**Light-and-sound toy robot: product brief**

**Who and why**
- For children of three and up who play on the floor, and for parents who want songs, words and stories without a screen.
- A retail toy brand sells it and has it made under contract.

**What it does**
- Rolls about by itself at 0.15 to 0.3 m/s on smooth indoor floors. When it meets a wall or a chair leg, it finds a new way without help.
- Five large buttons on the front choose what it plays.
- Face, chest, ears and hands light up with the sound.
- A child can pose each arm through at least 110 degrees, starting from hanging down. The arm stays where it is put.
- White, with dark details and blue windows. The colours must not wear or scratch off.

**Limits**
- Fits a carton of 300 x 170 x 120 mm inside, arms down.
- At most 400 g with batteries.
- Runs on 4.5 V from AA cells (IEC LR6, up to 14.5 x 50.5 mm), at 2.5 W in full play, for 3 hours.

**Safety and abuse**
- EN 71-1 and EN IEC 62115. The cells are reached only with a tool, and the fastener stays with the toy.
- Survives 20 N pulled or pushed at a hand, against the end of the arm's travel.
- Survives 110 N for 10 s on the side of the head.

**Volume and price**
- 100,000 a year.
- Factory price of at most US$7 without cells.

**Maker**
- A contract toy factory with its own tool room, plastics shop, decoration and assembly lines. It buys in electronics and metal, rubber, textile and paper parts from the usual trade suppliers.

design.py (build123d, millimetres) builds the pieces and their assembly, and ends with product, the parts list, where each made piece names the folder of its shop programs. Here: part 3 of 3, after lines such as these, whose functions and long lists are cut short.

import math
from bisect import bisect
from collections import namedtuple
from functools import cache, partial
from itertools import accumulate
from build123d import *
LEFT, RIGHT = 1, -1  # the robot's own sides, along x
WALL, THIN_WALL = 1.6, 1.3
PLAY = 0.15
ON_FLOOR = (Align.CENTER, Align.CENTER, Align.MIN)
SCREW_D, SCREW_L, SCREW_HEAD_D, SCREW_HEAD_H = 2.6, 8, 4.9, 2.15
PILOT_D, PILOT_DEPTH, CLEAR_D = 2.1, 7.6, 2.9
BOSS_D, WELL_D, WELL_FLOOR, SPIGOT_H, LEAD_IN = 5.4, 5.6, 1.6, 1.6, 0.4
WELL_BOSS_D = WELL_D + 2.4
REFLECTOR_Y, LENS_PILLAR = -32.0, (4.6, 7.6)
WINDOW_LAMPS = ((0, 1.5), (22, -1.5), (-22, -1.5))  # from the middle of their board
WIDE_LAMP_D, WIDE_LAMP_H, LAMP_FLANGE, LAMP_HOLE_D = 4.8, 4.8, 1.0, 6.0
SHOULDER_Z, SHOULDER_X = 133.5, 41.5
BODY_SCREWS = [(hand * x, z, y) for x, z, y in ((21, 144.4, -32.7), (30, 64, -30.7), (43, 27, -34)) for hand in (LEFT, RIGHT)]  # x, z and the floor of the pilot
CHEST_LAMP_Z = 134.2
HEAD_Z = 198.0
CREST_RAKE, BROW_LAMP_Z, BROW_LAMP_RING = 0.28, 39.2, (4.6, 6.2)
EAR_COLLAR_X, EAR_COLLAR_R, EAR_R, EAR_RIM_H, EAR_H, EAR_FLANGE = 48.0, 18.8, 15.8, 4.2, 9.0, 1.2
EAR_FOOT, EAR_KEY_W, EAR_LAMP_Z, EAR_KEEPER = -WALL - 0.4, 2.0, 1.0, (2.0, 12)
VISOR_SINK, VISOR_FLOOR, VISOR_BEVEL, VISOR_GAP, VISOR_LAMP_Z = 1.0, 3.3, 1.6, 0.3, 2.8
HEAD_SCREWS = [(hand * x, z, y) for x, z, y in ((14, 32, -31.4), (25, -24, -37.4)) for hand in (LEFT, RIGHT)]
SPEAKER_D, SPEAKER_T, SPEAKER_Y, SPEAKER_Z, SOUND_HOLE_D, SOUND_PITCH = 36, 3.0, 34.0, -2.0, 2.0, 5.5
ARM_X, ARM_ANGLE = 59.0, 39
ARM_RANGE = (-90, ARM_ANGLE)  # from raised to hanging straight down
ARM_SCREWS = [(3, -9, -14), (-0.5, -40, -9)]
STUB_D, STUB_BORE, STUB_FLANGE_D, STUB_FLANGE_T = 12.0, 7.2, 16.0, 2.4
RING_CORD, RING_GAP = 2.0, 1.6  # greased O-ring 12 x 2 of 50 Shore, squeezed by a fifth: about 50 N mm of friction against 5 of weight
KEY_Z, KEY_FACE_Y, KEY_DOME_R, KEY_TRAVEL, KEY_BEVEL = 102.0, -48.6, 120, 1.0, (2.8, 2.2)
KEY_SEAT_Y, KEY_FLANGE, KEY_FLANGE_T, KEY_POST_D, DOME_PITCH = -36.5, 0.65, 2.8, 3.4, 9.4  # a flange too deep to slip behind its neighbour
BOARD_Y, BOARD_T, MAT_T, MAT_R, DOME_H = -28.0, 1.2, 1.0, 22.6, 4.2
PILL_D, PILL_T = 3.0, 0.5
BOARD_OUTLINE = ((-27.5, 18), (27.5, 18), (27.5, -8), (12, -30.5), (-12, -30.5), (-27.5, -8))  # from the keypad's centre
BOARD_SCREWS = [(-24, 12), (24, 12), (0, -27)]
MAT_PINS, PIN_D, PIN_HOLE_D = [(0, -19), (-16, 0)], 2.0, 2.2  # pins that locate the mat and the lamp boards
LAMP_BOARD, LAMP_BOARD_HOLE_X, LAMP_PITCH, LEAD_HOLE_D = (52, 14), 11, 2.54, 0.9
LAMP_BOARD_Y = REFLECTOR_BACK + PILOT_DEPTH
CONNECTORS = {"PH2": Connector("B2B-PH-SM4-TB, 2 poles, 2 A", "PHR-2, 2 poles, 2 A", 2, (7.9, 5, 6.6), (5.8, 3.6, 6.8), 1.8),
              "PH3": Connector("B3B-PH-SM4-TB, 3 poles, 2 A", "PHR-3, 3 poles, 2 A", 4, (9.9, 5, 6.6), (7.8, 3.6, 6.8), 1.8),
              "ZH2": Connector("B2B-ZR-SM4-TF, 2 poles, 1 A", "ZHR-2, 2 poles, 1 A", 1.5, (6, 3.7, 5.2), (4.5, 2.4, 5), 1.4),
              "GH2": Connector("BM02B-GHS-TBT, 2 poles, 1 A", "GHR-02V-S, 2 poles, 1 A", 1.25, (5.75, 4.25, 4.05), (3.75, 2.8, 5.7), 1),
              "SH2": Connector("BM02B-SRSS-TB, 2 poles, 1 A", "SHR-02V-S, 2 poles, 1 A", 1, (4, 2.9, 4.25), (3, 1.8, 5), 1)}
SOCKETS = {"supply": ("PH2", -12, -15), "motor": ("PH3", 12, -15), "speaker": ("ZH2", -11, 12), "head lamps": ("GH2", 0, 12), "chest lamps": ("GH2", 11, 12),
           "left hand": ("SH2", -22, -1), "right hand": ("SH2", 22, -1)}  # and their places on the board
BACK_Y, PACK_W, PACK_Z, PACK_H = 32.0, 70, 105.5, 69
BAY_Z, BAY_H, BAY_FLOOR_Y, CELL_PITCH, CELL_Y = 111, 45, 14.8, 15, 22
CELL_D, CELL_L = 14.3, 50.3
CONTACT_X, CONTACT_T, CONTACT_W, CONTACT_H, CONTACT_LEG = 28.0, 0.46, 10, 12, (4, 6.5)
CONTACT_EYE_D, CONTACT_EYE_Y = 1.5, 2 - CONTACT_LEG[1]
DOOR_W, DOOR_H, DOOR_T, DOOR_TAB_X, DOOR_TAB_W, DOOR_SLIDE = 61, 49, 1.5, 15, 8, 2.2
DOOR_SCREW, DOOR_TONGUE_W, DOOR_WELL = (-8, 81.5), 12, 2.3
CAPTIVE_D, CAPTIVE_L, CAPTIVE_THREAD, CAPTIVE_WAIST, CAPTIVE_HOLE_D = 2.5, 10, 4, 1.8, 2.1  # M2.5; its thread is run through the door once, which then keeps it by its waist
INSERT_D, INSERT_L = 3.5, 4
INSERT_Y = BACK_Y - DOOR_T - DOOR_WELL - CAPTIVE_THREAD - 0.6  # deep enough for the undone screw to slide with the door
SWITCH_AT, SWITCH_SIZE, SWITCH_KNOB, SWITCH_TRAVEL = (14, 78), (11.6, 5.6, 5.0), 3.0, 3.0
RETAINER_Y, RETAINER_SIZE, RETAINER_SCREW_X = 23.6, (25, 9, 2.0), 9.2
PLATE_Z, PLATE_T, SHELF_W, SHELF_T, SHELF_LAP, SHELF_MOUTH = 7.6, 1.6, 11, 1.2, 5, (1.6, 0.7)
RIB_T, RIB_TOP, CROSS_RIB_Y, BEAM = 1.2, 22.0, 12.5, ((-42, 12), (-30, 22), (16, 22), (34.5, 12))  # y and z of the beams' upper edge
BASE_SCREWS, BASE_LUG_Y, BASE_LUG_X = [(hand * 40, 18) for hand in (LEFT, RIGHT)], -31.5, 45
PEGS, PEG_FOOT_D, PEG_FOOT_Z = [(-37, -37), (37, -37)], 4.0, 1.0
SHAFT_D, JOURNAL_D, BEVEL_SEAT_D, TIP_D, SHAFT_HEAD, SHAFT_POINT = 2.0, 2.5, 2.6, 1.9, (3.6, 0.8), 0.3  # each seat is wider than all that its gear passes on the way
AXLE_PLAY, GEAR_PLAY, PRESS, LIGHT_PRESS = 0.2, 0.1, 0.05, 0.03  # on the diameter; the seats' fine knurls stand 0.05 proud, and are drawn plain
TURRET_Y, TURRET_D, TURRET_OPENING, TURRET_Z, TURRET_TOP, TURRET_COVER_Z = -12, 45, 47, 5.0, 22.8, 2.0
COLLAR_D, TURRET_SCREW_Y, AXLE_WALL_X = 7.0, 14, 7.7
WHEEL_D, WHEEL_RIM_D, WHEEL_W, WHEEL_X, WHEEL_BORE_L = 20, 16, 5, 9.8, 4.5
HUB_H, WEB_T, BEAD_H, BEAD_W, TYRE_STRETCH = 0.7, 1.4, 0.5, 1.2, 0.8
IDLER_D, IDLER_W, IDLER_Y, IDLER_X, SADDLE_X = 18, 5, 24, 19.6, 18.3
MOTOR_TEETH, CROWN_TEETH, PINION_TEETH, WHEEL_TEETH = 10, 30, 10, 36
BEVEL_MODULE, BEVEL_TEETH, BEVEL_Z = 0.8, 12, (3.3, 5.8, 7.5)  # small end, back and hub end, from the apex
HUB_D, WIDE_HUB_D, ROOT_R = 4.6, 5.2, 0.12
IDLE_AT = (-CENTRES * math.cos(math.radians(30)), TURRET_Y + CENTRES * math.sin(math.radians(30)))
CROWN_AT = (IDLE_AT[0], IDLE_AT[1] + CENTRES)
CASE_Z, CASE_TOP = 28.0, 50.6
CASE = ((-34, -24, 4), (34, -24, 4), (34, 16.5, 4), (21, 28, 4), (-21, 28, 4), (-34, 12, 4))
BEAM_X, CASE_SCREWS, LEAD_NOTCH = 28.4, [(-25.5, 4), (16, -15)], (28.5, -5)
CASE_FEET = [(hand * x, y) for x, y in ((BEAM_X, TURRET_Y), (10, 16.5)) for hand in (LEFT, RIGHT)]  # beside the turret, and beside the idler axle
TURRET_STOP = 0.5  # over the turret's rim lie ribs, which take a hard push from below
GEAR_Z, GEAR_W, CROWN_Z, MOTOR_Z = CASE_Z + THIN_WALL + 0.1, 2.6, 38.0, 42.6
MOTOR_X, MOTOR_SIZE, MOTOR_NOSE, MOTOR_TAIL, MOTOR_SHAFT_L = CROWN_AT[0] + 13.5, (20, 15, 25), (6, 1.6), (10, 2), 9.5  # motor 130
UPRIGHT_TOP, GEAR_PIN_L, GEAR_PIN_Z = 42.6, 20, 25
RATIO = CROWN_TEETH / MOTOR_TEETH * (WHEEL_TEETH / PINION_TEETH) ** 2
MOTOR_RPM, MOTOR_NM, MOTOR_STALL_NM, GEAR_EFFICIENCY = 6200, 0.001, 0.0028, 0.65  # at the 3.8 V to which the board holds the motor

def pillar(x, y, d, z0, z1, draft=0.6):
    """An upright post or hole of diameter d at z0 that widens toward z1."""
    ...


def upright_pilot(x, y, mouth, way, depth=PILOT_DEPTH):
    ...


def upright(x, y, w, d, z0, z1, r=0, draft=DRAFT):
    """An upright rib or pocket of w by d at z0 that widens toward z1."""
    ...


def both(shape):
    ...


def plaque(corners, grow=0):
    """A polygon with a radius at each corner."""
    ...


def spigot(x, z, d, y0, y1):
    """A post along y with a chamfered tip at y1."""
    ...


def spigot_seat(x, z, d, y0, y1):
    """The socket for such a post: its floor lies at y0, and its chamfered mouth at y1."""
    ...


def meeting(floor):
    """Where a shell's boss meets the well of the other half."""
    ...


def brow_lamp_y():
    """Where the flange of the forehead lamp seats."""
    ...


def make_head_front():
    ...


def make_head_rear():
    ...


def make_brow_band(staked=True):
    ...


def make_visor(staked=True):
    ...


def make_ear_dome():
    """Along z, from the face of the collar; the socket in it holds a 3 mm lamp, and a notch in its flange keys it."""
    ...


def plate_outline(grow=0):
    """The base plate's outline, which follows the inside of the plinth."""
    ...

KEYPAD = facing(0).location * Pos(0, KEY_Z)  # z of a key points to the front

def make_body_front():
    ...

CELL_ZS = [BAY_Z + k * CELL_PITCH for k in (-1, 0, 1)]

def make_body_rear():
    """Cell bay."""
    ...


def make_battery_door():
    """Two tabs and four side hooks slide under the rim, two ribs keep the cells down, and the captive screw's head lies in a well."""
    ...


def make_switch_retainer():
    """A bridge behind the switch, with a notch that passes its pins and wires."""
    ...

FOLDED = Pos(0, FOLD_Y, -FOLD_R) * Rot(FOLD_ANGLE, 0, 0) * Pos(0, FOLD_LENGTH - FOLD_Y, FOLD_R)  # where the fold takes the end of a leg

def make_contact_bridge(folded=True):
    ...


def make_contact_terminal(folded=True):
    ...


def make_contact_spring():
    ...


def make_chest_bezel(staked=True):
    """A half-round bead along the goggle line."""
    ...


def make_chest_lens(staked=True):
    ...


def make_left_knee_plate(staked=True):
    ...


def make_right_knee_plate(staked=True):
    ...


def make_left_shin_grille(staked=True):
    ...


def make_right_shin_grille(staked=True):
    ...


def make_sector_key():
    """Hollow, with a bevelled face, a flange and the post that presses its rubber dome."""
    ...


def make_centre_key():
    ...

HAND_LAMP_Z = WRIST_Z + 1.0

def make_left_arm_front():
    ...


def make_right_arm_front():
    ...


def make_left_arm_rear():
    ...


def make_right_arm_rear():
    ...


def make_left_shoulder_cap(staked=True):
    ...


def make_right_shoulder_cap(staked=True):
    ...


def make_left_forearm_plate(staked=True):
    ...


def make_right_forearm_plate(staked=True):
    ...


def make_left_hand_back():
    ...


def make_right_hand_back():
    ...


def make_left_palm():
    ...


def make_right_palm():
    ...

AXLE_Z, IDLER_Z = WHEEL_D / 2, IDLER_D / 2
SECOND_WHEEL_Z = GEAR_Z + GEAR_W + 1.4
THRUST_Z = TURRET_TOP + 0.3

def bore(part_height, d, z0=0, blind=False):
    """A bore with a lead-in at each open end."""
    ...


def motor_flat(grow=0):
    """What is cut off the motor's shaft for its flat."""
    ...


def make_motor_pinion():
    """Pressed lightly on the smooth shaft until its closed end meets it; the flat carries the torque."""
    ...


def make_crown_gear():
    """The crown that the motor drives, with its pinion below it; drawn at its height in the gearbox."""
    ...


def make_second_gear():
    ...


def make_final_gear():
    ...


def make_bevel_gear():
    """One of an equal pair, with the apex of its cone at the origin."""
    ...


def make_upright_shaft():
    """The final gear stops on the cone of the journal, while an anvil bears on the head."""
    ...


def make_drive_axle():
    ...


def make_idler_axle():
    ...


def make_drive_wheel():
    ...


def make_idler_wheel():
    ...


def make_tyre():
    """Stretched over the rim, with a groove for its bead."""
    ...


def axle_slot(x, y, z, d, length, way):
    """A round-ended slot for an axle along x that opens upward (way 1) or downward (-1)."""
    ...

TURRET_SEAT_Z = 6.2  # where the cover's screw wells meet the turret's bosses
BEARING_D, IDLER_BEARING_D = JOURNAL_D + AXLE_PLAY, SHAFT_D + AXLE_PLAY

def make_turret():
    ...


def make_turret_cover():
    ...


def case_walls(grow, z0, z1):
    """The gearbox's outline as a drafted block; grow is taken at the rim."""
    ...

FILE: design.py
def make_gearbox_case():
    floor, (x, y) = CASE_Z + THIN_WALL, CROWN_AT
    w, h, length = MOTOR_SIZE
    with BuildPart() as case:
        add(case_walls(0, CASE_Z, CASE_TOP))
        add(case_walls(-THIN_WALL, floor, CASE_TOP + 1), mode=Mode.SUBTRACT)
        add(pillar(0, TURRET_Y, COLLAR_D + 3.4, THRUST_Z, CASE_Z + 0.5))
        add(upright(0, TURRET_Y, TURRET_D + 2, RIB_T, TURRET_TOP + TURRET_STOP, CASE_Z + 0.5, 0, 0.5))
        add(upright(0, TURRET_Y + 6, RIB_T, 34, TURRET_TOP + TURRET_STOP, CASE_Z + 0.5, 0, 0.5))
        add([upright(hand * (BEAM_X - 2.1), TURRET_Y, 13.2, RIB_T, floor + 5, floor - 0.5, 0, 0.5) for hand in (LEFT, RIGHT)])
        add([pillar(0, TURRET_Y, COLLAR_D + 0.2, CASE_Z, THRUST_Z - 1, 0.5), pillar(0, TURRET_Y, COLLAR_D, THRUST_Z + LEAD_IN + 0.1, THRUST_Z - 0.1, 45)], mode=Mode.SUBTRACT)
        add(Pos(0, TURRET_Y) * bore(THIN_WALL + 1, JOURNAL_D + GEAR_PLAY, CASE_Z, True), mode=Mode.SUBTRACT)
        add(pillar(x, y, HUB_D, SECOND_WHEEL_Z - 0.4, floor - 0.5))
        for at, mouth in ((IDLE_AT, floor), (CROWN_AT, SECOND_WHEEL_Z - 0.4)):
            add(pillar(*at, HUB_D, GEAR_PIN_Z - 1.2, CASE_Z + 0.5))
            add(Pos(*at, mouth) * Rot(180, 0, 0) * bore(mouth - GEAR_PIN_Z, SHAFT_D - LIGHT_PRESS, blind=True), mode=Mode.SUBTRACT)
        for at, (d, _), width in ((MOTOR_X - 0.85, MOTOR_NOSE, 12), (MOTOR_X + length + 0.85, MOTOR_TAIL, 13.6)):
            add(upright(at, y, 1.3, width, MOTOR_Z + 1, floor - 0.5, 0, 0.5) - axle_slot(at, y, MOTOR_Z, d + 0.1, 4, 1))
        add([upright(MOTOR_X + along, y, 1.2, 11, MOTOR_Z - h / 2, floor - 0.5) for along in (8, 19)])
        for at in CASE_SCREWS:
            add(pillar(*at, BOSS_D - 0.2, CASE_TOP, floor - 0.5, 0.5))
            add(upright_pilot(*at, CASE_TOP, -1, 12), mode=Mode.SUBTRACT)
        for at in CASE_FEET:
            add([pillar(*at, BOSS_D - 0.2, CASE_Z - SPIGOT_H + PILOT_DEPTH + 1.2, floor - 0.5), spigot(at[0], -at[1], BOSS_D, CASE_Z + 0.5, CASE_Z - SPIGOT_H).rotate(Axis.X, 90)])
            add(upright_pilot(*at, CASE_Z - SPIGOT_H, 1), mode=Mode.SUBTRACT)
        for hand in (LEFT, RIGHT):
            add(upright(hand * SADDLE_X, IDLER_Y - 0.8, 1.6, 6, IDLER_Z + IDLER_BEARING_D / 2, CASE_Z + 0.5, 0, 0.5))
            add(upright(hand * (SADDLE_X - 2.5), IDLER_Y - 3, 5, 1.2, IDLER_Z + 3, CASE_Z + 0.5, 0, 0.5))
    return case.part

def make_gearbox_lid():
    top, shaft_end, pin_end = CASE_TOP + THIN_WALL, UPRIGHT_TOP + 1, GEAR_PIN_Z + GEAR_PIN_L + 0.2
    with BuildPart() as lid:
        extrude(Pos(0, 0, CASE_TOP) * plaque(CASE), THIN_WALL, (0, 0, 1))
        extrude(Pos(0, 0, CASE_TOP) * (plaque(CASE, -THIN_WALL - PLAY) - plaque(CASE, -THIN_WALL - PLAY - 1.1)), 1.5, (0, 0, -1))
        for at, d, foot, end in (((0, TURRET_Y), TIP_D, shaft_end - 5, shaft_end), (IDLE_AT, SHAFT_D, SECOND_WHEEL_Z + GEAR_W + 0.3, pin_end), (CROWN_AT, SHAFT_D, MOTOR_Z - 0.3, pin_end)):
            add(pillar(*at, HUB_D, foot, CASE_TOP + 0.5))
            add([pillar(*at, d + GEAR_PLAY, end, foot), pillar(*at, d + AXLE_PLAY, foot + 0.5, foot - 0.1, 35)], mode=Mode.SUBTRACT)
        add([upright(MOTOR_X + along, CROWN_AT[1], 1.2, 11, MOTOR_Z + MOTOR_SIZE[1] / 2, CASE_TOP + 0.5) for along in (8, 19)])
        add([pillar(*at, CLEAR_D, CASE_TOP - 3, top + 1, 0) for at in CASE_SCREWS], mode=Mode.SUBTRACT)
        add(upright(LEAD_NOTCH[0] + 10, LEAD_NOTCH[1] + 20, 20, 40, CASE_TOP - 3, top + 1, 1.5, 0), mode=Mode.SUBTRACT)  # open to the edge, for the motor's lead with its plug on
    return lid.part


def base_beam():
    """The left of the two deep ribs that carry the gearbox, with the lug by which it is screwed to the body."""
    foot, (x, z) = PLATE_Z + PLATE_T - 0.5, BASE_SCREWS[0]
    profile = Plane.YZ * plaque((*BEAM, (BEAM[-1][0], foot), (BEAM[0][0], foot))).face()
    beam = upright(BEAM_X, 0, RIB_T, 100, RIB_TOP + 1, foot - 1, 0, 0.5) & Solid.extrude(profile, (60, 0, 0))
    lug = upright((BEAM_X + BASE_LUG_X) / 2, BASE_LUG_Y + WALL / 2 + 0.03, BASE_LUG_X - BEAM_X, WALL, RIB_TOP - 0.4, foot, 0, 0.5)
    return [beam, lug - Pos(x, BASE_LUG_Y) * Rot(0, 0, 90) * axle_slot(0, 0, z, CLEAR_D, 8, 1)]


def make_base_plate():
    """A ribbed chassis: two beams run from shelf to shelf, and a cross rib ties the posts beside the idler axle to them."""
    top = PLATE_Z + PLATE_T
    with BuildPart() as plate:
        extrude(Pos(0, 0, PLATE_Z) * plate_outline(), PLATE_T, (0, 0, 1))
        add(pillar(0, TURRET_Y, TURRET_OPENING + 2.8, top + 3, top - 0.5))
        add([*(half for rib in base_beam() for half in both(rib)), upright(0, CROSS_RIB_Y, 2 * BEAM_X, RIB_T, RIB_TOP - 0.4, top - 0.5, 0, 0.5)])
        for at in CASE_FEET:
            add(pillar(*at, WELL_BOSS_D, CASE_Z - 0.1, top - 0.5))
            add([spigot_seat(at[0], -at[1], BOSS_D, CASE_Z - SPIGOT_H, CASE_Z - 0.1).rotate(Axis.X, 90), pillar(*at, CLEAR_D, CASE_Z, CASE_Z - 4, 0), pillar(*at, WELL_D, CASE_Z - SPIGOT_H - WELL_FLOOR, 0)], mode=Mode.SUBTRACT)
        add(pillar(0, TURRET_Y, TURRET_OPENING, top + 4, 0), mode=Mode.SUBTRACT)
        for at in PEGS:
            add(pillar(*at, PEG_FOOT_D - 0.3, PEG_FOOT_Z, PLATE_Z + 0.5, 1.5))
        fillet(plate.edges().group_by(Axis.Z)[0], 1.0)
        add([pillar(*at, 1.4, PEG_FOOT_Z + 2, top + 1) for at in PEGS], mode=Mode.SUBTRACT)
        add(upright(0, IDLER_Y, 2 * SADDLE_X + 2, 5.6, PLATE_Z - 1.4, PLATE_Z + 0.5))
        add([upright(hand * SADDLE_X, IDLER_Y, 2, 7, IDLER_Z + IDLER_BEARING_D / 2, top - 0.5) for hand in (LEFT, RIGHT)])
        add([axle_slot(0, IDLER_Y, IDLER_Z, IDLER_BEARING_D, 2 * IDLER_X + 2, 1), axle_slot(0, IDLER_Y, IDLER_Z, SHAFT_D + 0.9, 2 * SADDLE_X - 3, 1)], mode=Mode.SUBTRACT)
        add([upright(hand * (IDLER_X + HUB_H + IDLER_W / 2), IDLER_Y, IDLER_W + 2, IDLER_D + 1.6, 0, 14, 0.8, 0) for hand in (LEFT, RIGHT)], mode=Mode.SUBTRACT)
    return plate.part


# Key mat and boards

DOMES = [(0, 0), *((a * DOME_PITCH, b * DOME_PITCH) for a, b in ((1, 1), (-1, 1), (-1, -1), (1, -1)))]


def make_key_mat():
    """Five silicone domes on one sheet, each moulded onto a carbon pill that bridges two pads."""
    with BuildPart() as cone:
        with BuildSketch(Plane.XZ):
            Polygon((0, KEY_TRAVEL + PILL_T), (PILL_D / 2, KEY_TRAVEL + PILL_T), (1.6, 2.5), (3.5, 0.6), (3.6, 0), (5, 0), (5, MAT_T), (4, MAT_T), (2.1, 2.9), (2, DOME_H), (0, DOME_H), align=None)
        revolve(axis=Axis.Z)
    with BuildPart() as mat:
        Cylinder(MAT_R, MAT_T, align=ON_FLOOR)
        with Locations(*DOMES):
            Cylinder(4.5, MAT_T, align=ON_FLOOR, mode=Mode.SUBTRACT)
            add(cone.part)
        with Locations(*[(-u, v, -BOARD_T) for u, v in MAT_PINS]):
            Cylinder(PIN_D / 2, BOARD_T, align=ON_FLOOR)
    return mat.part


def make_main_board():
    """Key pads below, parts on top."""
    with BuildPart() as board:
        with BuildSketch():
            Polygon(*BOARD_OUTLINE, align=None)
            with Locations(*BOARD_SCREWS):
                Circle(CLEAR_D / 2, mode=Mode.SUBTRACT)
            with Locations(*MAT_PINS):
                Circle(PIN_HOLE_D / 2, mode=Mode.SUBTRACT)
        extrude(amount=BOARD_T, dir=(0, 0, 1))
    return board.part


LAMP_BOARD_PADS = {"in": (0, -4.8), "top": (-5.5, 4.8), "left": (16, 4.8), "right": (-16, 4.8)}  # pairs of holes for leads


def make_lamp_board():
    """Carries the three lamps behind the visor or the chest lens; the one in the head also feeds forehead and ears."""
    with BuildPart() as board:
        with BuildSketch():
            Rectangle(*LAMP_BOARD)
            with Locations((LAMP_BOARD_HOLE_X, 0)):
                Circle(CLEAR_D / 2, mode=Mode.SUBTRACT)
            with Locations((-LAMP_BOARD_HOLE_X, 0)):
                Circle(PIN_HOLE_D / 2, mode=Mode.SUBTRACT)
            with Locations(*WINDOW_LAMPS, *LAMP_BOARD_PADS.values()), GridLocations(LAMP_PITCH, 0, 2, 1):
                Circle(LEAD_HOLE_D / 2, mode=Mode.SUBTRACT)
        extrude(amount=BOARD_T)
    return board.part


# Bought parts

def pan_head_screw(shank):
    with BuildPart() as screw:
        with BuildSketch(Plane.XZ):
            with BuildLine():
                Polyline((0, SCREW_HEAD_H), *shank, (SCREW_HEAD_D / 2, 0), (SCREW_HEAD_D / 2, 1.25), (1.65, SCREW_HEAD_H), close=True)
            make_face()
        revolve(axis=Axis.Z)
        with BuildSketch(Plane.XY.offset(SCREW_HEAD_H)):
            Rectangle(2.6, 0.6)
            Rectangle(0.6, 2.6)
        extrude(amount=-1.2, mode=Mode.SUBTRACT)
    return screw.part


def make_screw():
    return pan_head_screw([(0, -SCREW_L), (0.25, -SCREW_L), (SCREW_D / 2, 2.1 - SCREW_L), (SCREW_D / 2, 0)])


def make_door_screw():
    r, waist, neck = CAPTIVE_D / 2, CAPTIVE_WAIST / 2, CAPTIVE_THREAD - CAPTIVE_L
    return pan_head_screw([(0, -CAPTIVE_L), (r - 0.3, -CAPTIVE_L), (r, 0.3 - CAPTIVE_L), (r, neck), (waist, neck), (waist, 0)])


def make_insert():
    with BuildPart() as insert:
        with BuildSketch():
            Circle(INSERT_D / 2)
            Circle(CAPTIVE_D / 2, mode=Mode.SUBTRACT)
        extrude(amount=-INSERT_L)
    return insert.part


def make_pill():
    with BuildPart() as pill:
        Cylinder(PILL_D / 2, PILL_T, align=ON_FLOOR)
    return pill.part


def lamp(d, height, legs=4):
    with BuildPart() as led:
        Cylinder(d / 2 + 0.4, LAMP_FLANGE, align=ON_FLOOR)
        Cylinder(d / 2, height, align=ON_FLOOR)
        fillet(led.edges().sort_by(Axis.Z)[-1], d / 2 - 0.15)
        with GridLocations(LAMP_PITCH, 0, 2, 1):
            Box(0.46, 0.46, legs, align=(Align.CENTER, Align.CENTER, Align.MAX))
    return led.part


WIDE_LAMP_LIFT = LAMP_BOARD_Y + BOARD_T - REFLECTOR_Y - LAMP_FLANGE  # from the back of its board, so that its flange is flush with the reflector's floor


def make_wide_lamp():
    return lamp(WIDE_LAMP_D, WIDE_LAMP_H, WIDE_LAMP_LIFT + 1)


def make_large_lamp():
    return lamp(5, 8.6)


def make_small_lamp():
    return lamp(3, 5.2)


def make_cell():
    with BuildPart() as cell:
        Cylinder(CELL_D / 2, CELL_L - 1.2, align=ON_FLOOR)
        chamfer(cell.edges().filter_by(GeomType.CIRCLE), 0.4)
        Cylinder(2.55, CELL_L, align=ON_FLOOR)
    return cell.part


def make_motor():
    w, h, length = MOTOR_SIZE
    with BuildPart() as motor:
        with BuildSketch():
            Circle(w / 2)
            Rectangle(h, w, mode=Mode.INTERSECT)
        extrude(amount=-length)
        Cylinder(MOTOR_NOSE[0] / 2, MOTOR_NOSE[1], align=ON_FLOOR)
        with Locations((0, 0, -length - MOTOR_TAIL[1])):
            Cylinder(MOTOR_TAIL[0] / 2, MOTOR_TAIL[1], align=ON_FLOOR)
            with GridLocations(0, 16.6, 1, 2):
                Box(2, 0.4, MOTOR_TAIL[1], align=ON_FLOOR)
        with Locations((0, 0, 1 - length)):
            Cylinder(SHAFT_D / 2 + 0.03, length + 2, align=ON_FLOOR, mode=Mode.SUBTRACT)
    return motor.part


def make_motor_shaft():
    with BuildPart() as rotor:
        with Locations((0, 0, 1.1 - MOTOR_SIZE[2])):
            Cylinder(SHAFT_D / 2, MOTOR_SIZE[2] - 1.1 + MOTOR_SHAFT_L, align=ON_FLOOR)
        chamfer(rotor.edges().sort_by(Axis.Z)[-1], 0.2)
        add(motor_flat(), mode=Mode.SUBTRACT)
    return rotor.part


def make_gear_pin():
    with BuildPart() as pin:
        Cylinder(SHAFT_D / 2, GEAR_PIN_L, align=ON_FLOOR)
        chamfer(pin.edges().filter_by(GeomType.CIRCLE), 0.2)
    return pin.part


def make_friction_ring():
    with BuildPart() as ring:
        Torus((STUB_D + RING_CORD) / 2, RING_CORD / 2)
    return ring.part


def make_speaker():
    """Its cone faces -z."""
    r = SPEAKER_D / 2
    with BuildPart() as speaker:
        with BuildSketch(Plane.XZ):
            Polygon((0, 1), (6, 1.8), (r - 2, 0.6), (r - 2, 0), (r, 0), (r, SPEAKER_T), (8, SPEAKER_T), (8, 2 * SPEAKER_T), (0, 2 * SPEAKER_T), align=None)
        revolve(axis=Axis.Z)
    return speaker.part


def make_switch():
    """Its face lies at z = 0."""
    w, h, t = SWITCH_SIZE
    with BuildPart() as switch:
        Box(w, h, t, align=(Align.CENTER, Align.CENTER, Align.MAX))
        Box(SWITCH_KNOB + SWITCH_TRAVEL, SWITCH_KNOB + 0.1, 6, mode=Mode.SUBTRACT)
        with Locations((0, 0, -t - 3)), GridLocations(3, 0, 3, 1):
            Box(0.5, 1.4, 3, align=ON_FLOOR)
    return switch.part


def make_switch_slider():
    with BuildPart() as slider:
        with Locations((0, 0, -2.95)):
            Box(SWITCH_KNOB, SWITCH_KNOB, 7.5, align=ON_FLOOR)
    return slider.part


def make_socket(kind):
    *_, (w, d, h), plug, seat = CONNECTORS[kind]
    with BuildPart() as socket:
        Box(w, d, h, align=ON_FLOOR)
        with Locations((0, 0, seat)):
            Box(plug[0] - 0.02, *plug[1:], align=ON_FLOOR, mode=Mode.SUBTRACT)
            with Locations((0, d / 2)):
                Box(1.2, 2, h, align=ON_FLOOR, mode=Mode.SUBTRACT)
    return socket.part


def make_plug(kind):
    w, d, h = CONNECTORS[kind].plug_size
    with BuildPart() as plug:
        Box(w, d, h, align=ON_FLOOR)
        with Locations((0, d / 2)):
            Box(1.0, 1.0, h, align=ON_FLOOR)
    return plug.part


# Where everything stands

def meshed(angle, teeth, toward, mate_teeth):
    """The angle at which a gear stands in mesh with one that is turned by angle; toward is the direction in which it lies."""
    return toward + 180 + 180 / mate_teeth - (angle - toward) * teeth / mate_teeth


def at_ear(hand):
    return Pos(hand * EAR_COLLAR_X, 0, HEAD_Z) * Rot(0, hand * 90, 0)


def at_arm(hand):
    return Pos(hand * ARM_X, 0, SHOULDER_Z) * Rot(-ARM_ANGLE, 0, 0)


def forward(x, y, z):
    """A place whose z points to the front."""
    return Pos(x, y, z) * Rot(90, 0, 0)


def backward(x, y, z):
    """A place whose z points to the rear, with y up."""
    return Location(Plane((x, y, z), x_dir=(-1, 0, 0), z_dir=(0, 1, 0)))


def at_contact(hand, z):
    return Location(Plane((hand * CONTACT_X, BAY_FLOOR_Y, z), x_dir=(0, 0, -hand), z_dir=(hand, 0, 0)))


def at_shell_screw(x, z, floor):
    return backward(x, meeting(floor) + SCREW_Y, z)


def on_board(kind, shape, lift=0):
    """The sockets or plugs of one kind, at their places on the main board."""
    return [AT_BOARD * Pos(u, v, BOARD_T + lift) * shape for own, u, v in SOCKETS.values() if own == kind]


def along_x(x, y, z, hand=LEFT):
    return Pos(x, y, z) * Rot(0, hand * 90, 0)


def lead(colour, start, way, *rest, d=None):
    """One wire: its first point and direction, the points on its way, and its last point and direction. A point may name its body first."""
    *points, last_way = (start, *rest)
    named = [p if isinstance(p, tuple) and isinstance(p[0], str) else ("body", p) for p in points]
    bodies, points = [body for body, _ in named], [Vector(p) for _, p in named]
    ways = [Vector(way), *((b - a).normalized() + (c - b).normalized() for a, b, c in zip(points, points[1:], points[2:])), Vector(last_way)]
    return {"d": d or WIRE_D, "finish": f"{colour} plastic", "through": [[body, [round(v, 2) for v in p], [round(v, 3) for v in w.normalized()]] for body, p, w in zip(bodies, points, ways)]}


def twin(colour, starts, way, middle, apart, ends, last_way):
    """A coloured and a black wire side by side, parted along apart on their way."""
    return [lead(shade, start, way, *(Vector(p) + Vector(apart) * (k * 0.55) for p in middle), end, last_way) for shade, k, start, end in zip((colour, "black"), (1, -1), starts, ends)]


def pair(place, x, y, z, pitch):
    return [(place * Pos(x + k * pitch / 2, y, z)).position for k in (1, -1)]


HANDS = {LEFT: "left", RIGHT: "right"}
WIRE_D, HAND_WIRE_D = 0.9, 0.7  # 28 and 30 AWG
FINAL_ANGLE = 150
SECOND_ANGLE = meshed(FINAL_ANGLE, WHEEL_TEETH, FINAL_ANGLE, PINION_TEETH)
CROWN_ANGLE = meshed(SECOND_ANGLE, WHEEL_TEETH, 90, PINION_TEETH)
PINION_ANGLE = 180 / MOTOR_TEETH + CROWN_ANGLE * CROWN_TEETH / MOTOR_TEETH
SCREW_Y, CELL_X = SPIGOT_H + WELL_FLOOR, CELL_L - CONTACT_X
AT_HEAD, AT_TURRET = Pos(0, 0, HEAD_Z), Pos(0, TURRET_Y, 0)
AT_MOTOR = along_x(MOTOR_X, CROWN_AT[1], MOTOR_Z, RIGHT)
AT_ROTOR = Pos(MOTOR_X, CROWN_AT[1], MOTOR_Z) * Rot(PINION_ANGLE, 0, 0) * Rot(0, -90, 0)
AT_BOARD, AT_MAT = backward(0, BOARD_Y, KEY_Z), forward(0, BOARD_Y, KEY_Z)
AT_LAMP_BOARDS = [forward(0, LAMP_BOARD_Y + BOARD_T, z) for z in (HEAD_Z + VISOR_LAMP_Z, CHEST_LAMP_Z)]
AT_BROW_LAMP = forward(0, brow_lamp_y() + 1, HEAD_Z + BROW_LAMP_Z)
AT_SPEAKER = forward(0, SPEAKER_Y, HEAD_Z + SPEAKER_Z)
AT_SWITCH = backward(SWITCH_AT[0], BACK_Y - WALL, SWITCH_AT[1])
AT_RETAINER = forward(SWITCH_AT[0], RETAINER_Y, SWITCH_AT[1])
AT_HAND_LAMP = Pos(0, 0, HAND_LAMP_Z + 1) * Rot(180, 0, 0)
CELL_HANDS = (LEFT, RIGHT, LEFT)  # the side of each cell's plus end


def wiring():
    plug = {name: pair(AT_BOARD, u, v, BOARD_T + CONNECTORS[kind].seat + CONNECTORS[kind].plug_size[2], CONNECTORS[kind].span) for name, (kind, u, v) in SOCKETS.items()}
    visor, chest = ({name: pair(place, u, v, 0, LAMP_PITCH) for name, (u, v) in LAMP_BOARD_PADS.items()} for place in AT_LAMP_BOARDS)
    aft, fore, down, side = (0, 1, 0), (0, -1, 0), (0, 0, -1), (1, 0, 0)
    plus, minus = ((at_contact(hand, z) * FOLDED * Pos(0, CONTACT_EYE_Y - CONTACT_EYE_D / 2, CONTACT_T)).position for hand, z in ((LEFT, CELL_ZS[0]), (RIGHT, CELL_ZS[2])))
    pin = [(AT_SWITCH * Pos(k * 3, 0, -SWITCH_SIZE[2] - 3)).position for k in (-1, 0)]
    tags = [(MOTOR_X + MOTOR_SIZE[2] + 1.6, CROWN_AT[1] + k * 8.3, MOTOR_Z + 1) for k in (1, -1)]
    wires = [lead("red", plus, fore, (24, 2, 89), (19, 8, 79), pin[0], aft),
             lead("red", pin[1], fore, (13.5, 2, 81), plug["supply"][1], fore),
             lead("black", minus, fore, (-20, 1, 114), (5, -4, 92), plug["supply"][0], fore)]
    wires += [lead(shade, start, aft, (-8, -6 + k, 78), (14, tag[1], 60), (26, tag[1], 57), (tag[0], tag[1], CASE_TOP + 0.7), tag, down) for shade, k, start, tag in zip(("black", "orange"), (1, -1), plug["motor"], tags)]
    wires += twin("yellow", plug["speaker"][::-1], aft, [(10, -7, 123), (7, 0, 150), (6, 2, 164), (2, 17, 181)], side, pair(AT_SPEAKER, 0, -12, SPEAKER_T, 6), aft)
    wires += twin("green", plug["head lamps"][::-1], aft, [(0, -7, 123), (0, -2, 150), (0, -4, 168), (0, -9, 189)], side, visor["in"], fore)
    wires += twin("green", plug["chest lamps"][::-1], aft, [(-11, -13, 119), (-5, -13, 128)], side, chest["in"], fore)
    wires += twin("white", visor["top"], aft, [(-4, -13, 214), (0, -15, 231)], side, pair(AT_BROW_LAMP, 0, 0, -4, LAMP_PITCH), fore)
    for hand, name in HANDS.items():
        wires += twin("blue", visor[name], aft, [(hand * 21, -11, 204), (hand * 33, -1, HEAD_Z)], (0, 0, -hand), pair(at_ear(hand), 0, 0, EAR_LAMP_Z - 5, LAMP_PITCH), (hand, 0, 0))
        for shade, k, start, end in zip(("black", "blue"), (1, -1), plug[f"{name} hand"], pair(at_arm(hand) * AT_HAND_LAMP, 0, 0, -4, LAMP_PITCH)):
            inside = [(f"{name} arm", (at_arm(hand) * Pos(hand * x, k * 0.6, z)).position) for x, z in ((-14, 0), (-6, -6), (-6.5, -22), (-7, -38), (-4.6, -44.8))]
            wires.append(lead(shade, start, aft, (hand * 21, -5 + k, 109), (hand * 17, 1 + k, 123), (hand * 24, k * 0.8, SHOULDER_Z - 1), (hand * 34, k * 0.6, SHOULDER_Z),
                              *inside, (f"{name} arm", end), (0, -math.sin(math.radians(ARM_ANGLE)), -math.cos(math.radians(ARM_ANGLE))), d=HAND_WIRE_D))
    return wires


def copies(piece, first, last):
    return [f"{piece}-{k}" for k in range(first, last + 1)]


def connectors(what):
    """The names of all copies of the sockets or plugs."""
    return [copy for kind in CONNECTORS for copy in copies(f"{what} {kind}", 1, sum(own == kind for own, *_ in SOCKETS.values()))]


def put(names, way=None, travel=30, **more):
    return {"put": [names] if isinstance(names, str) else names, **({"from": list(way), "travel": travel} if way else {}), **more}


def assembly_order():
    up, down, fore, aft = (0, 0, 1), (0, 0, -1), (0, -1, 0), (0, 1, 0)
    angle = math.radians(ARM_ANGLE)
    above, below = ((0, k * math.cos(angle), -k * math.sin(angle)) for k in (-1, 1))
    steps = [{"group": "upright shaft", "steps": [put("Upright shaft-1"), put("Bevel gear-1", up, 35)]}]
    steps += [{"group": f"{name} wheel", "steps": [put(f"Drive wheel-{k}"), put(f"Tyre-{k}", (hand, 0, 0), 10)]} for k, (hand, name) in enumerate(HANDS.items(), 1)]
    steps += [
        {"group": "drive axle", "steps": [put("Drive axle-1"), put("Bevel gear-2", (1, 0, 0), 20), put("@left wheel", (1, 0, 0), 10), put("@right wheel", (-1, 0, 0), 10)]},
        {"group": "motor", "steps": [put(["Motor-1", "Motor shaft-1"]), put("Motor pinion-1", (-1, 0, 0), 10)]},
        {"group": "gearbox", "steps": [put("Gearbox case-1"), put(copies("Gear pin", 1, 2), up), put("Turret-1", down, 25), put("@upright shaft", down, 45),
                                       put("Final gear-1", up),  # pressed on while the turret is open, with an anvil under the shaft's head
                                       put("@drive axle", down, 25), put("Turret cover-1", down, 15), put(copies("Drive screw", 1, 2), down, 15), put("Second gear-1", up), put("Crown gear-1", up),
                                       put("@motor", up), put("Gearbox lid-1", up, 20), put(copies("Drive screw", 3, 4), up, 15)]},
        {"group": "idler axle", "steps": [put("Idler axle-1"), put("Idler wheel-1", (1, 0, 0), 10), put("Idler wheel-2", (-1, 0, 0), 10)]},
        {"group": "base", "steps": [put("Base plate-1"), put("@idler axle", up), put("@gearbox", up, 35), put(copies("Drive screw", 5, 8), down, 40)]}]
    for k, name in enumerate(HANDS.values(), 1):
        side = name.capitalize()
        steps += [
            {"group": f"{name} hand", "steps": [put(f"{side} palm-1"), put(f"Small lamp-{2 + k}", above, 15), put(f"{side} hand back-1", above, 15)]},
            {"group": f"{name} arm", "steps": [put(f"{side} arm front-1"), put([f"{side} shoulder cap-1", f"{side} forearm plate-1"], above, 20), put(f"@{name} hand", below, 20), put(f"{side} arm rear-1", below, 20),
                                               put(copies("Arm screw", 2 * k - 1, 2 * k), below), put(f"Friction ring-{k}", in_place="opened")]},
            {"group": f"{name} ear", "steps": [put(f"Ear dome-{k}"), put(f"Small lamp-{k}", (2 * k - 3, 0, 0), 15)]},
            {"group": f"lamp board {k}", "steps": [put(f"Lamp board-{k}"), put(copies("Wide lamp", 3 * k - 2, 3 * k), fore, 15)]}]
    steps += [
        {"group": "head rear", "steps": [put("Head rear-1"), put("Speaker-1", fore, 45)]},
        {"group": "head", "steps": [put("Head front-1"), put(["Brow band-1", "Visor-1"], fore, 35), put("Large lamp-1", aft, 45), put("@lamp board 1", aft, 50), put("Board screw-1", aft, 45),
                                    put("@left ear", aft), put("@right ear", aft), put("@head rear", aft, 45), put(copies("Head screw", 1, 4), aft, 65)]},
        {"group": "key mat", "steps": [put("Key mat-1"), put(copies("Carbon pill", 1, len(DOMES)), aft, 5)]},
        {"group": "main board", "steps": [put("Main board-1"), put(connectors("Socket"), aft, 10), put("@key mat", fore, 10)]},
        {"group": "body rear", "steps": [put("Body rear-1"), put("Door insert-1", aft, 15), put(["Switch-1", "Switch slider-1"], fore, 45), put("Switch retainer-1", fore, 40), put(copies("Switch screw", 1, 2), fore, 40),
                                         put("@upper terminal", aft, 25), put("@lower bridge", aft, 25), put("@upper bridge", aft, 25), put("Contact terminal-1", aft, 25)]},
        put("Body front-1"), put("Chest lens-1", fore), put(["Chest bezel-1", "Left knee plate-1", "Right knee plate-1", "Left shin grille-1", "Right shin grille-1"], fore),
        *(put(key, aft, 55) for key in (*copies("Sector key", 1, 4), "Centre key-1")), put("@main board", aft, 40), put("@lamp board 2", aft, 45), put(copies("Board screw", 2, 5), aft, 45),
        put("@base", aft, 60), put(copies("Base screw", 1, 2), aft, 80), put("@head", aft, 50), put("@left arm", aft, 40), put("@right arm", aft, 40), put(connectors("Plug"), aft),
        put("@body rear", aft, 70), put(copies("Body screw", 1, 6), aft, 60), put(copies("Cell", 1, 3), aft, 20),
        put("Battery door-1", path=[[0, 0, -DOOR_SLIDE], [0, 15, 0]]), put("Door screw-1", aft, 15)]
    springs = [{"group": name, "steps": [put(plate), put(f"Contact spring-{k}", (hand, 0, 0), 10)]}
               for k, (hand, name, plate) in enumerate(zip(CELL_HANDS, ("lower bridge", "upper bridge", "upper terminal"), ("Contact bridge-1", "Contact bridge-2", "Contact terminal-2")), 1)]
    return springs + steps


def made(finish, material, *names, **more):
    return {name: {"folder": name.lower().replace(" ", "_"), "material": material, "finish": finish, **more} for name in names}


def handed(*names):
    return [f"{side} {name}" for name in names for side in ("Left", "Right")]


if __name__ == "__main__":
    screw, ear, wide_lamp, small_lamp, sector_key, pill = make_screw(), make_ear_dome(), make_wide_lamp(), make_small_lamp(), make_sector_key(), make_pill()
    bevel, drive_wheel, idler_wheel, tyre, gear_pin, ring = make_bevel_gear(), make_drive_wheel(), make_idler_wheel(), make_tyre(), make_gear_pin(), make_friction_ring()
    bridge, terminal, spring, cell, lamp_board = make_contact_bridge(), make_contact_terminal(), make_contact_spring(), make_cell(), make_lamp_board()
    assembly = Compound(children=[
        Pos() * make_body_front(),  # Body front-1
        Pos() * make_body_rear(),  # Body rear-1
        *[at_shell_screw(*at) * screw for at in BODY_SCREWS],  # Body screw
        Pos() * make_chest_bezel(),  # Chest bezel-1
        Pos() * make_chest_lens(),  # Chest lens-1
        Pos() * make_left_knee_plate(),  # Left knee plate-1
        Pos() * make_right_knee_plate(),  # Right knee plate-1
        Pos() * make_left_shin_grille(),  # Left shin grille-1
        Pos() * make_right_shin_grille(),  # Right shin grille-1
        *[KEYPAD * Rot(0, 0, 90 * k) * sector_key for k in range(4)],  # Sector key
        KEYPAD * make_centre_key(),  # Centre key-1
        AT_MAT * make_key_mat(),  # Key mat-1
        *[AT_MAT * Pos(*at, KEY_TRAVEL) * pill for at in DOMES],  # Carbon pill
        AT_BOARD * make_main_board(),  # Main board-1
        *on_board("PH2", make_socket("PH2")),  # Socket PH2
        *on_board("PH2", make_plug("PH2"), CONNECTORS["PH2"].seat),  # Plug PH2
        *on_board("PH3", make_socket("PH3")),  # Socket PH3
        *on_board("PH3", make_plug("PH3"), CONNECTORS["PH3"].seat),  # Plug PH3
        *on_board("ZH2", make_socket("ZH2")),  # Socket ZH2
        *on_board("ZH2", make_plug("ZH2"), CONNECTORS["ZH2"].seat),  # Plug ZH2
        *on_board("GH2", make_socket("GH2")),  # Socket GH2
        *on_board("GH2", make_plug("GH2"), CONNECTORS["GH2"].seat),  # Plug GH2
        *on_board("SH2", make_socket("SH2")),  # Socket SH2
        *on_board("SH2", make_plug("SH2"), CONNECTORS["SH2"].seat),  # Plug SH2
        *[place * lamp_board for place in AT_LAMP_BOARDS],  # Lamp board
        *[place * Pos(LAMP_BOARD_HOLE_X, 0, 0) * Rot(180, 0, 0) * screw for place in AT_LAMP_BOARDS],  # Board screw
        *[AT_BOARD * Pos(u, v, BOARD_T) * screw for u, v in BOARD_SCREWS],  # Board screw
        *[place * Pos(*at, WIDE_LAMP_LIFT) * wide_lamp for place in AT_LAMP_BOARDS for at in WINDOW_LAMPS],  # Wide lamp
        AT_BROW_LAMP * make_large_lamp(),  # Large lamp-1
        AT_HEAD * make_head_front(),  # Head front-1
        AT_HEAD * make_head_rear(),  # Head rear-1
        *[AT_HEAD * at_shell_screw(*at) * screw for at in HEAD_SCREWS],  # Head screw
        AT_HEAD * make_brow_band(),  # Brow band-1
        AT_HEAD * make_visor(),  # Visor-1
        *[at_ear(hand) * ear for hand in HANDS],  # Ear dome
        *[at_ear(hand) * Pos(0, 0, EAR_LAMP_Z - 1) * small_lamp for hand in HANDS],  # Small lamp
        AT_SPEAKER * make_speaker(),  # Speaker-1
        at_arm(LEFT) * make_left_arm_front(),  # Left arm front-1
        at_arm(LEFT) * make_left_arm_rear(),  # Left arm rear-1
        at_arm(LEFT) * make_left_shoulder_cap(),  # Left shoulder cap-1
        at_arm(LEFT) * make_left_forearm_plate(),  # Left forearm plate-1
        at_arm(LEFT) * make_left_hand_back(),  # Left hand back-1
        at_arm(LEFT) * make_left_palm(),  # Left palm-1
        at_arm(RIGHT) * make_right_arm_front(),  # Right arm front-1
        at_arm(RIGHT) * make_right_arm_rear(),  # Right arm rear-1
        at_arm(RIGHT) * make_right_shoulder_cap(),  # Right shoulder cap-1
        at_arm(RIGHT) * make_right_forearm_plate(),  # Right forearm plate-1
        at_arm(RIGHT) * make_right_hand_back(),  # Right hand back-1
        at_arm(RIGHT) * make_right_palm(),  # Right palm-1
        *[at_arm(hand) * AT_HAND_LAMP * small_lamp for hand in HANDS],  # Small lamp
        *[at_arm(hand) * at_shell_screw(hand * x, z, floor) * screw for hand in HANDS for x, z, floor in ARM_SCREWS],  # Arm screw
        *[along_x(hand * (SHOULDER_X - WALL - RING_GAP / 2), 0, SHOULDER_Z) * ring for hand in HANDS],  # Friction ring
        at_contact(LEFT, CELL_ZS[0]) * terminal,  # Contact terminal-1
        at_contact(RIGHT, CELL_ZS[2]) * terminal,  # Contact terminal-2
        *[at_contact(hand, BAY_Z + hand * CELL_PITCH / 2) * bridge for hand in (RIGHT, LEFT)],  # Contact bridge
        *[along_x(-hand * CONTACT_X, CELL_Y, z, hand) * spring for hand, z in zip(CELL_HANDS, CELL_ZS)],  # Contact spring
        *[along_x(-hand * CELL_X, CELL_Y, z, hand) * cell for hand, z in zip(CELL_HANDS, CELL_ZS)],  # Cell
        Pos() * make_battery_door(),  # Battery door-1
        backward(DOOR_SCREW[0], BACK_Y - DOOR_WELL, DOOR_SCREW[1]) * make_door_screw(),  # Door screw-1
        backward(DOOR_SCREW[0], INSERT_Y, DOOR_SCREW[1]) * make_insert(),  # Door insert-1
        AT_SWITCH * make_switch(),  # Switch-1
        AT_SWITCH * Pos(-SWITCH_TRAVEL / 2, 0, 0) * make_switch_slider(),  # Switch slider-1
        AT_RETAINER * make_switch_retainer(),  # Switch retainer-1
        *[AT_RETAINER * Pos(hand * RETAINER_SCREW_X, 0, RETAINER_SIZE[2]) * screw for hand in HANDS],  # Switch screw
        Pos() * make_base_plate(),  # Base plate-1
        *[backward(x, BASE_LUG_Y + WALL + 0.09, z) * screw for x, z in BASE_SCREWS],  # Base screw
        Pos() * make_gearbox_case(),  # Gearbox case-1
        Pos() * make_gearbox_lid(),  # Gearbox lid-1
        AT_MOTOR * make_motor(),  # Motor-1
        AT_ROTOR * make_motor_shaft(),  # Motor shaft-1
        AT_ROTOR * make_motor_pinion(),  # Motor pinion-1
        Pos(*CROWN_AT) * Rot(0, 0, CROWN_ANGLE) * make_crown_gear(),  # Crown gear-1
        Pos(*IDLE_AT) * Rot(0, 0, SECOND_ANGLE) * make_second_gear(),  # Second gear-1

        AT_TURRET * Rot(0, 0, FINAL_ANGLE) * make_final_gear(),  # Final gear-1
        *[Pos(*at, GEAR_PIN_Z) * gear_pin for at in (IDLE_AT, CROWN_AT)],  # Gear pin
        AT_TURRET * make_upright_shaft(),  # Upright shaft-1
        Pos(0, TURRET_Y, AXLE_Z) * bevel,  # Bevel gear-1
        along_x(0, TURRET_Y, AXLE_Z) * Rot(0, 0, 180 / BEVEL_TEETH) * bevel,  # Bevel gear-2
        AT_TURRET * make_turret(),  # Turret-1
        AT_TURRET * make_turret_cover(),  # Turret cover-1
        along_x(0, TURRET_Y, AXLE_Z) * make_drive_axle(),  # Drive axle-1
        *[along_x(hand * WHEEL_X, TURRET_Y, AXLE_Z, hand) * drive_wheel for hand in HANDS],  # Drive wheel
        *[along_x(hand * (WHEEL_X + HUB_H), TURRET_Y, AXLE_Z, hand) * tyre for hand in HANDS],  # Tyre
        along_x(0, IDLER_Y, IDLER_Z) * make_idler_axle(),  # Idler axle-1
        *[along_x(hand * IDLER_X, IDLER_Y, IDLER_Z, hand) * idler_wheel for hand in HANDS],  # Idler wheel
        *[Pos(0, TURRET_Y + hand * TURRET_SCREW_Y, TURRET_SEAT_Z - WELL_FLOOR) * Rot(180, 0, 0) * screw for hand in HANDS],  # Drive screw
        *[Pos(*at, CASE_TOP + THIN_WALL) * screw for at in CASE_SCREWS],  # Drive screw
        *[Pos(*at, CASE_Z - SCREW_Y) * Rot(180, 0, 0) * screw for at in CASE_FEET],  # Drive screw
    ])

    WHITE, BLACK, BLUE, CLEAR_BLUE, DEEP_BLUE = "#f2f0f6 plastic", "#101012 plastic", "#1486dc plastic", "clear #0070ff plastic", "translucent #1260e8 plastic"
    KEYS = {f"key {k}": f"Sector key-{k}" for k in range(1, 5)} | {"centre key": "Centre key-1"}
    AXLE_NM = {"rated": round(MOTOR_NM * RATIO * GEAR_EFFICIENCY, 3), "peak": round(MOTOR_STALL_NM * RATIO * GEAR_EFFICIENCY, 3), "speed": round(MOTOR_RPM / RATIO * 6)}
    MOTOR = "brushed DC motor 130, 4.5 V, 8000 rpm, 0.85 W, with a flat on its smooth shaft and a 100 nF suppression capacitor"
    SWITCH = "slide switch SPDT, 11.6 x 5.6, 3 mm travel, 2 A 6 V"
    ARM_PIECES = ("arm front", "arm rear", "shoulder cap", "forearm plate", "hand back", "palm")
    product = {
        "name": "Light and sound toy robot",
        "yearly": 100000,
        "pieces": {
            **made(WHITE, "ABS", "Body front", "Body rear", "Head front", "Head rear", "Battery door", "Base plate", *handed("arm front", "arm rear")),
            **made(BLACK, "ABS", "Brow band", "Chest bezel", *handed("knee plate", "shin grille", "shoulder cap", "forearm plate"), set=True),
            **made(CLEAR_BLUE, "PS", "Visor", "Chest lens", set=True),
            **made(DEEP_BLUE, "ABS", "Ear dome", *handed("hand back", "palm")),  # the clear grade, since they meet the floor first in a fall
            **made(BLUE, "ABS", "Sector key", "Centre key"),
            **made("#2a2a2e plastic", "ABS", "Gearbox case", "Gearbox lid", "Turret", "Turret cover", "Switch retainer"),
            **made("white plastic", "acetal (POM)", "Motor pinion", "Crown gear", "Final gear", "Bevel gear"),
            **made("ivory plastic", "PA6", "Second gear"),
            **made("black plastic", "PP", "Drive wheel", "Idler wheel"),
            **made("black rubber", "TPE", "Tyre"),
            **made("light grey rubber", "silicone", "Key mat"),
            **made("nickel steel", "cold-heading steel C10C", "Upright shaft", "Drive axle", "Idler axle"),
            **made("nickel steel", "steel DC01", "Contact bridge", "Contact terminal", set=True),
            **made("nickel steel", "spring steel", "Contact spring"),
            **made("green plastic", "FR4", "Main board"),
            **made("white plastic", "FR4", "Lamp board"),
            **{f"{where} screw": {"bought": f"TAPPING {SCREW_D}x{SCREW_L}"} for where in ("Body", "Head", "Arm", "Board", "Base", "Switch", "Drive")},
            "Door screw": {"bought": f"captive pan head screw M{CAPTIVE_D} x {CAPTIVE_L}, cross recess, thread-forming, shank waisted to {CAPTIVE_WAIST}", "finish": "zinc steel", "material": "steel", "grams": 0.5,
                           "threads": [{"male": True, "d": CAPTIVE_D, "pitch": 0.45, "from": [0, 0, CAPTIVE_THREAD - CAPTIVE_L], "to": [0, 0, -CAPTIVE_L]}]},
            "Door insert": {"bought": f"INSERT M{CAPTIVE_D}x{INSERT_L}"},
            "Gear pin": {"bought": f"ISO2338 2x{GEAR_PIN_L}"},
            "Carbon pill": {"bought": f"conductive carbon-silicone contact pill {PILL_D:g} x {PILL_T}, under 100 ohm", "finish": "black rubber", "material": "silicone", "grams": 0.01},
            "Friction ring": {"bought": "ORING 12x2"},
            "Cell": {"bought": "CELL AA"},  # alkaline, and fitted by the user
            "Large lamp": {"bought": "LED 5", "finish": "clear"},
            "Wide lamp": {"bought": f"LED {WIDE_LAMP_D} mm straw hat, white, 120 degrees, 3 V 20 mA", "finish": "clear", "material": "epoxy", "grams": 0.2},
            "Small lamp": {"bought": "LED 3", "finish": "clear"},
            "Motor": {"bought": MOTOR, "finish": "zinc steel", "material": "steel", "grams": 16},  # the capacitor across its tags is not drawn
            "Motor shaft": {"bought": MOTOR, "finish": "steel", "material": "steel", "grams": 0.8},
            "Switch": {"bought": SWITCH, "finish": "nickel steel", "material": "steel", "grams": 0.6},
            "Switch slider": {"bought": SWITCH, "finish": "black plastic", "material": "PA6", "grams": 0.1},
            "Speaker": {"bought": "speaker 36 mm, 8 ohm, 0.5 W", "finish": "zinc steel", "material": "steel", "grams": 7},
            **{f"Socket {kind}": {"bought": f"socket JST {part.socket}", "finish": "ivory plastic", "material": "PA6", "grams": round(math.prod(part.socket_size) / 900, 2)} for kind, part in CONNECTORS.items()},
            **{f"Plug {kind}": {"bought": f"plug JST {part.plug}", "finish": "white plastic", "material": "PA6", "grams": round(math.prod(part.plug_size) / 1000, 2)} for kind, part in CONNECTORS.items()},
        },
        "bodies": {
            "body": ["Body front-1"],
            **{f"{name} arm": [*(f"{name.capitalize()} {piece}-1" for piece in ARM_PIECES), f"Small lamp-{2 + k}", f"Friction ring-{k}", *copies("Arm screw", 2 * k - 1, 2 * k)] for k, name in enumerate(HANDS.values(), 1)},
            "turret": ["Turret-1", "Turret cover-1", *copies("Drive screw", 1, 2)],
            "drive axle": ["Drive axle-1", "Bevel gear-2", *copies("Drive wheel", 1, 2), *copies("Tyre", 1, 2)],
            "upright shaft": ["Upright shaft-1", "Bevel gear-1", "Final gear-1"],
            "second gear": ["Second gear-1"],
            "crown gear": ["Crown gear-1"],
            "rotor": ["Motor shaft-1", "Motor pinion-1"],
            "idler axle": ["Idler axle-1", *copies("Idler wheel", 1, 2)],
            "slider": ["Switch slider-1"],
            **{name: [copy] for name, copy in KEYS.items()},
        },
        "joins": [
            *([f"{piece}-1", "Body front-1", "stake"] for piece in ("Chest bezel", "Chest lens", *handed("knee plate", "shin grille"))),
            *([f"{piece}-1", "Head front-1", "stake"] for piece in ("Brow band", "Visor")),
            *([f"{side} {piece}-1", f"{side} arm front-1", "stake"] for side in ("Left", "Right") for piece in ("shoulder cap", "forearm plate")),
            *([copy, f"{side} palm-1", "glue"] for k, side in ((3, "Left"), (4, "Right")) for copy in (f"{side} hand back-1", f"Small lamp-{k}")),
            *([f"Small lamp-{k}", f"Ear dome-{k}", "glue"] for k in (1, 2)),
            *([lamp, f"Lamp board-{k}", "solder"] for k in (1, 2) for lamp in copies("Wide lamp", 3 * k - 2, 3 * k)),
            *([pill, "Key mat-1", "overmould"] for pill in copies("Carbon pill", 1, len(DOMES))),
            *([pin, "Gearbox case-1", "press"] for pin in copies("Gear pin", 1, 2)),
            *([f"Tyre-{k}", f"Drive wheel-{k}", "press"] for k in (1, 2)),  # stretched over the rim and its bead
            *([f"{a}-{k}", f"{b}-1", "press"] for k in (1, 2) for a, b in (("Drive wheel", "Drive axle"), ("Idler wheel", "Idler axle"))),
            *([f"Contact {kind}-{k}", "Body rear-1", "stake"] for kind in ("bridge", "terminal") for k in (1, 2)),  # their legs are folded over
            *([socket, "Main board-1", "solder"] for socket in connectors("Socket")),
            *([plug, socket, "press"] for plug, socket in zip(connectors("Plug"), connectors("Socket"))),  # held by their friction locks, and pulled out by hand
            *([f"Contact spring-{k}", plate, "solder"] for k, plate in enumerate(("Contact bridge-1", "Contact bridge-2", "Contact terminal-2"), 1)),
            ["Large lamp-1", "Head front-1", "glue"], ["Speaker-1", "Head rear-1", "glue"], ["Door insert-1", "Body rear-1", "press"],
            ["Motor pinion-1", "Motor shaft-1", "press"], ["Final gear-1", "Upright shaft-1", "press"], ["Bevel gear-1", "Upright shaft-1", "press"], ["Bevel gear-2", "Drive axle-1", "press"],
        ],
        "joints": [
            {"name": "turret", "type": "hinge", "on": "body", "moves": "turret", "at": [0, TURRET_Y, CASE_Z - 2], "axis": [0, 0, 1]},
            {"name": "drive axle", "type": "hinge", "on": "turret", "moves": "drive axle", "at": [0, TURRET_Y, AXLE_Z], "axis": [1, 0, 0]},
            {"name": "upright shaft", "type": "hinge", "on": "body", "moves": "upright shaft", "at": [0, TURRET_Y, GEAR_Z], "axis": [0, 0, 1]},
            {"name": "second gear", "type": "hinge", "on": "body", "moves": "second gear", "at": [*IDLE_AT, SECOND_WHEEL_Z], "axis": [0, 0, 1]},
            {"name": "crown gear", "type": "hinge", "on": "body", "moves": "crown gear", "at": [*CROWN_AT, CROWN_Z], "axis": [0, 0, 1]},
            {"name": "rotor", "type": "hinge", "on": "body", "moves": "rotor", "at": [MOTOR_X, CROWN_AT[1], MOTOR_Z], "axis": [1, 0, 0]},
            {"name": "idler axle", "type": "hinge", "on": "body", "moves": "idler axle", "at": [0, IDLER_Y, IDLER_Z], "axis": [1, 0, 0]},
            *({"name": f"{name} shoulder", "type": "hinge", "on": "body", "moves": f"{name} arm", "at": [hand * SHOULDER_X, 0, SHOULDER_Z], "axis": [1, 0, 0], "range": list(ARM_RANGE),
               "holds_by": [f"Friction ring-{k}", "Body front-1"]} for k, (hand, name) in enumerate(HANDS.items(), 1)),
            *({"name": name, "type": "slide", "on": "body", "moves": name, "at": [x, KEY_SEAT_Y, KEY_Z + z], "axis": [0, 1, 0], "range": [0, KEY_TRAVEL]} for name, (x, z) in zip(KEYS, DOMES[1:] + DOMES[:1])),  # the round key can also turn
            {"name": "power switch", "type": "slide", "on": "body", "moves": "slider", "at": [SWITCH_AT[0], BACK_Y, SWITCH_AT[1]], "axis": [-1, 0, 0], "range": [0, SWITCH_TRAVEL], "holds_by": ["Switch slider-1", "Switch-1"]},
        ],
        "stops": [  # the lug of each rear arm half meets the other shell at the same time, and a key ends when its pill lies on the board
            *({"joint": f"{name} shoulder", "at": angle, "between": [f"{name.capitalize()} arm front-1", shell]} for name in HANDS.values() for angle, shell in zip(ARM_RANGE, ("Body rear-1", "Body front-1"))),
            *({"joint": name, "at": at, "between": [copy, other]} for name, copy in KEYS.items() for at, other in ((0, "Body front-1"), (KEY_TRAVEL, "Key mat-1"))),
        ],
        "bends": [["Key mat-1", copy] for copy in KEYS.values()],
        "couples": [
            {"follows": "second gear", "drive": "upright shaft", "ratio": -WHEEL_TEETH / PINION_TEETH, "between": ["Second gear-1", "Final gear-1"]},
            {"follows": "crown gear", "drive": "second gear", "ratio": -WHEEL_TEETH / PINION_TEETH, "between": ["Crown gear-1", "Second gear-1"]},
            {"follows": "rotor", "drive": "crown gear", "ratio": CROWN_TEETH / MOTOR_TEETH, "between": ["Motor pinion-1", "Crown gear-1"]},
        ],
        # The bevel pair is a differential, 1 to 1: the upright shaft turns the wheels, and when these are blocked it swings the turret instead
        "followers": [{"joint": "drive axle", "between": ["Bevel gear-2", "Bevel gear-1"], "pushed": True}],
        "drives": [{"joint": "upright shaft", "by": ["Motor-1", "Motor shaft-1"], **AXLE_NM}],  # one way only; gears, shafts and collar are greased
        # It rolls wherever the turret points, and the body swings in behind it
        "rolls": {"along": [0, -1, 0], "wheels": [["drive axle", "Tyre-1"], ["drive axle", "Tyre-2"], ["idler axle", "Idler wheel-1"], ["idler axle", "Idler wheel-2"]], "driven_by": "drive axle"},
        # One rail: 4.5 V from three AA cells, 0.55 A at full work, 0.9 A on a peak of sound and 1 A for the moment of a stall. Plus runs from the lower terminal through the slide switch, which is the
        # only stop, to the supply socket (red); minus comes from the upper terminal (black). A resettable fuse of 1.1 A and a MOSFET against reversed cells guard the board.
        # Motor: low-drop regulator U3, set to 3.8 V, and low-side MOSFET Q1 with a freewheel diode; orange pair, 0.4 A, and 0.72 A stalled. Comparator U2 reads its shunt, and above 0.6 A (less on weak cells) latches it
        # off within 0.4 s, until the chip stops and starts it again; a resettable fuse of 0.5 A backs this up.
        # Speaker: class D bridge Q4 to Q7 on the voice chip's PWM pair; yellow pair, 0.5 W and 0.38 A at most.
        # Lamps, eleven of 10 mA: MOSFET Q2; green pairs to the two lamp boards, white and blue pairs on to forehead and ears, blue pairs through the shoulders to the hands.
        # Keys: carbon pills on five pads of the main board, read by the voice chip. There is no brake or encoder, and no sensor but the shunt.
        # The wires are drawn without their slack, and without the spot of hot glue that relieves each soldered end
        "cables": wiring(),
        "order": assembly_order(),  # wires are soldered on within each group, and the friction rings are stretched over the lugs
        "show": [
            {"move": {"centre key": KEY_TRAVEL}, "seconds": 0.3},
            {"move": {"centre key": 0}, "light": True, "seconds": 0.3},
            {"move": {"upright shaft": -720, "left shoulder": -60}, "seconds": 1.6, "steady": True},
            {"move": {"upright shaft": -1080, "turret": -360, "right shoulder": -80, "left shoulder": -20}, "seconds": 2, "steady": True},
            {"move": {"upright shaft": -1800, "left shoulder": -80, "right shoulder": -20}, "seconds": 1.6, "steady": True},
            {"move": {"left shoulder": 0, "right shoulder": 0}, "seconds": 0.8},
        ],
        "spec": {"size": [148, None, 255], "grams": 408, "volts": 4.5, "watts": 2.5, "run_hours": 3, "use": "toy",  # the mass, with cells, the power and the hours are estimates
                 "loads": [{"joint": "left shoulder", "newtons": 20},  # a child's hand
                           {"on": "Ear dome-1", "newtons": 110, "way": [-1, 0, 0]}]},  # the compression test of EN 71-1, which lasts 10 s and backs the other ear
    }
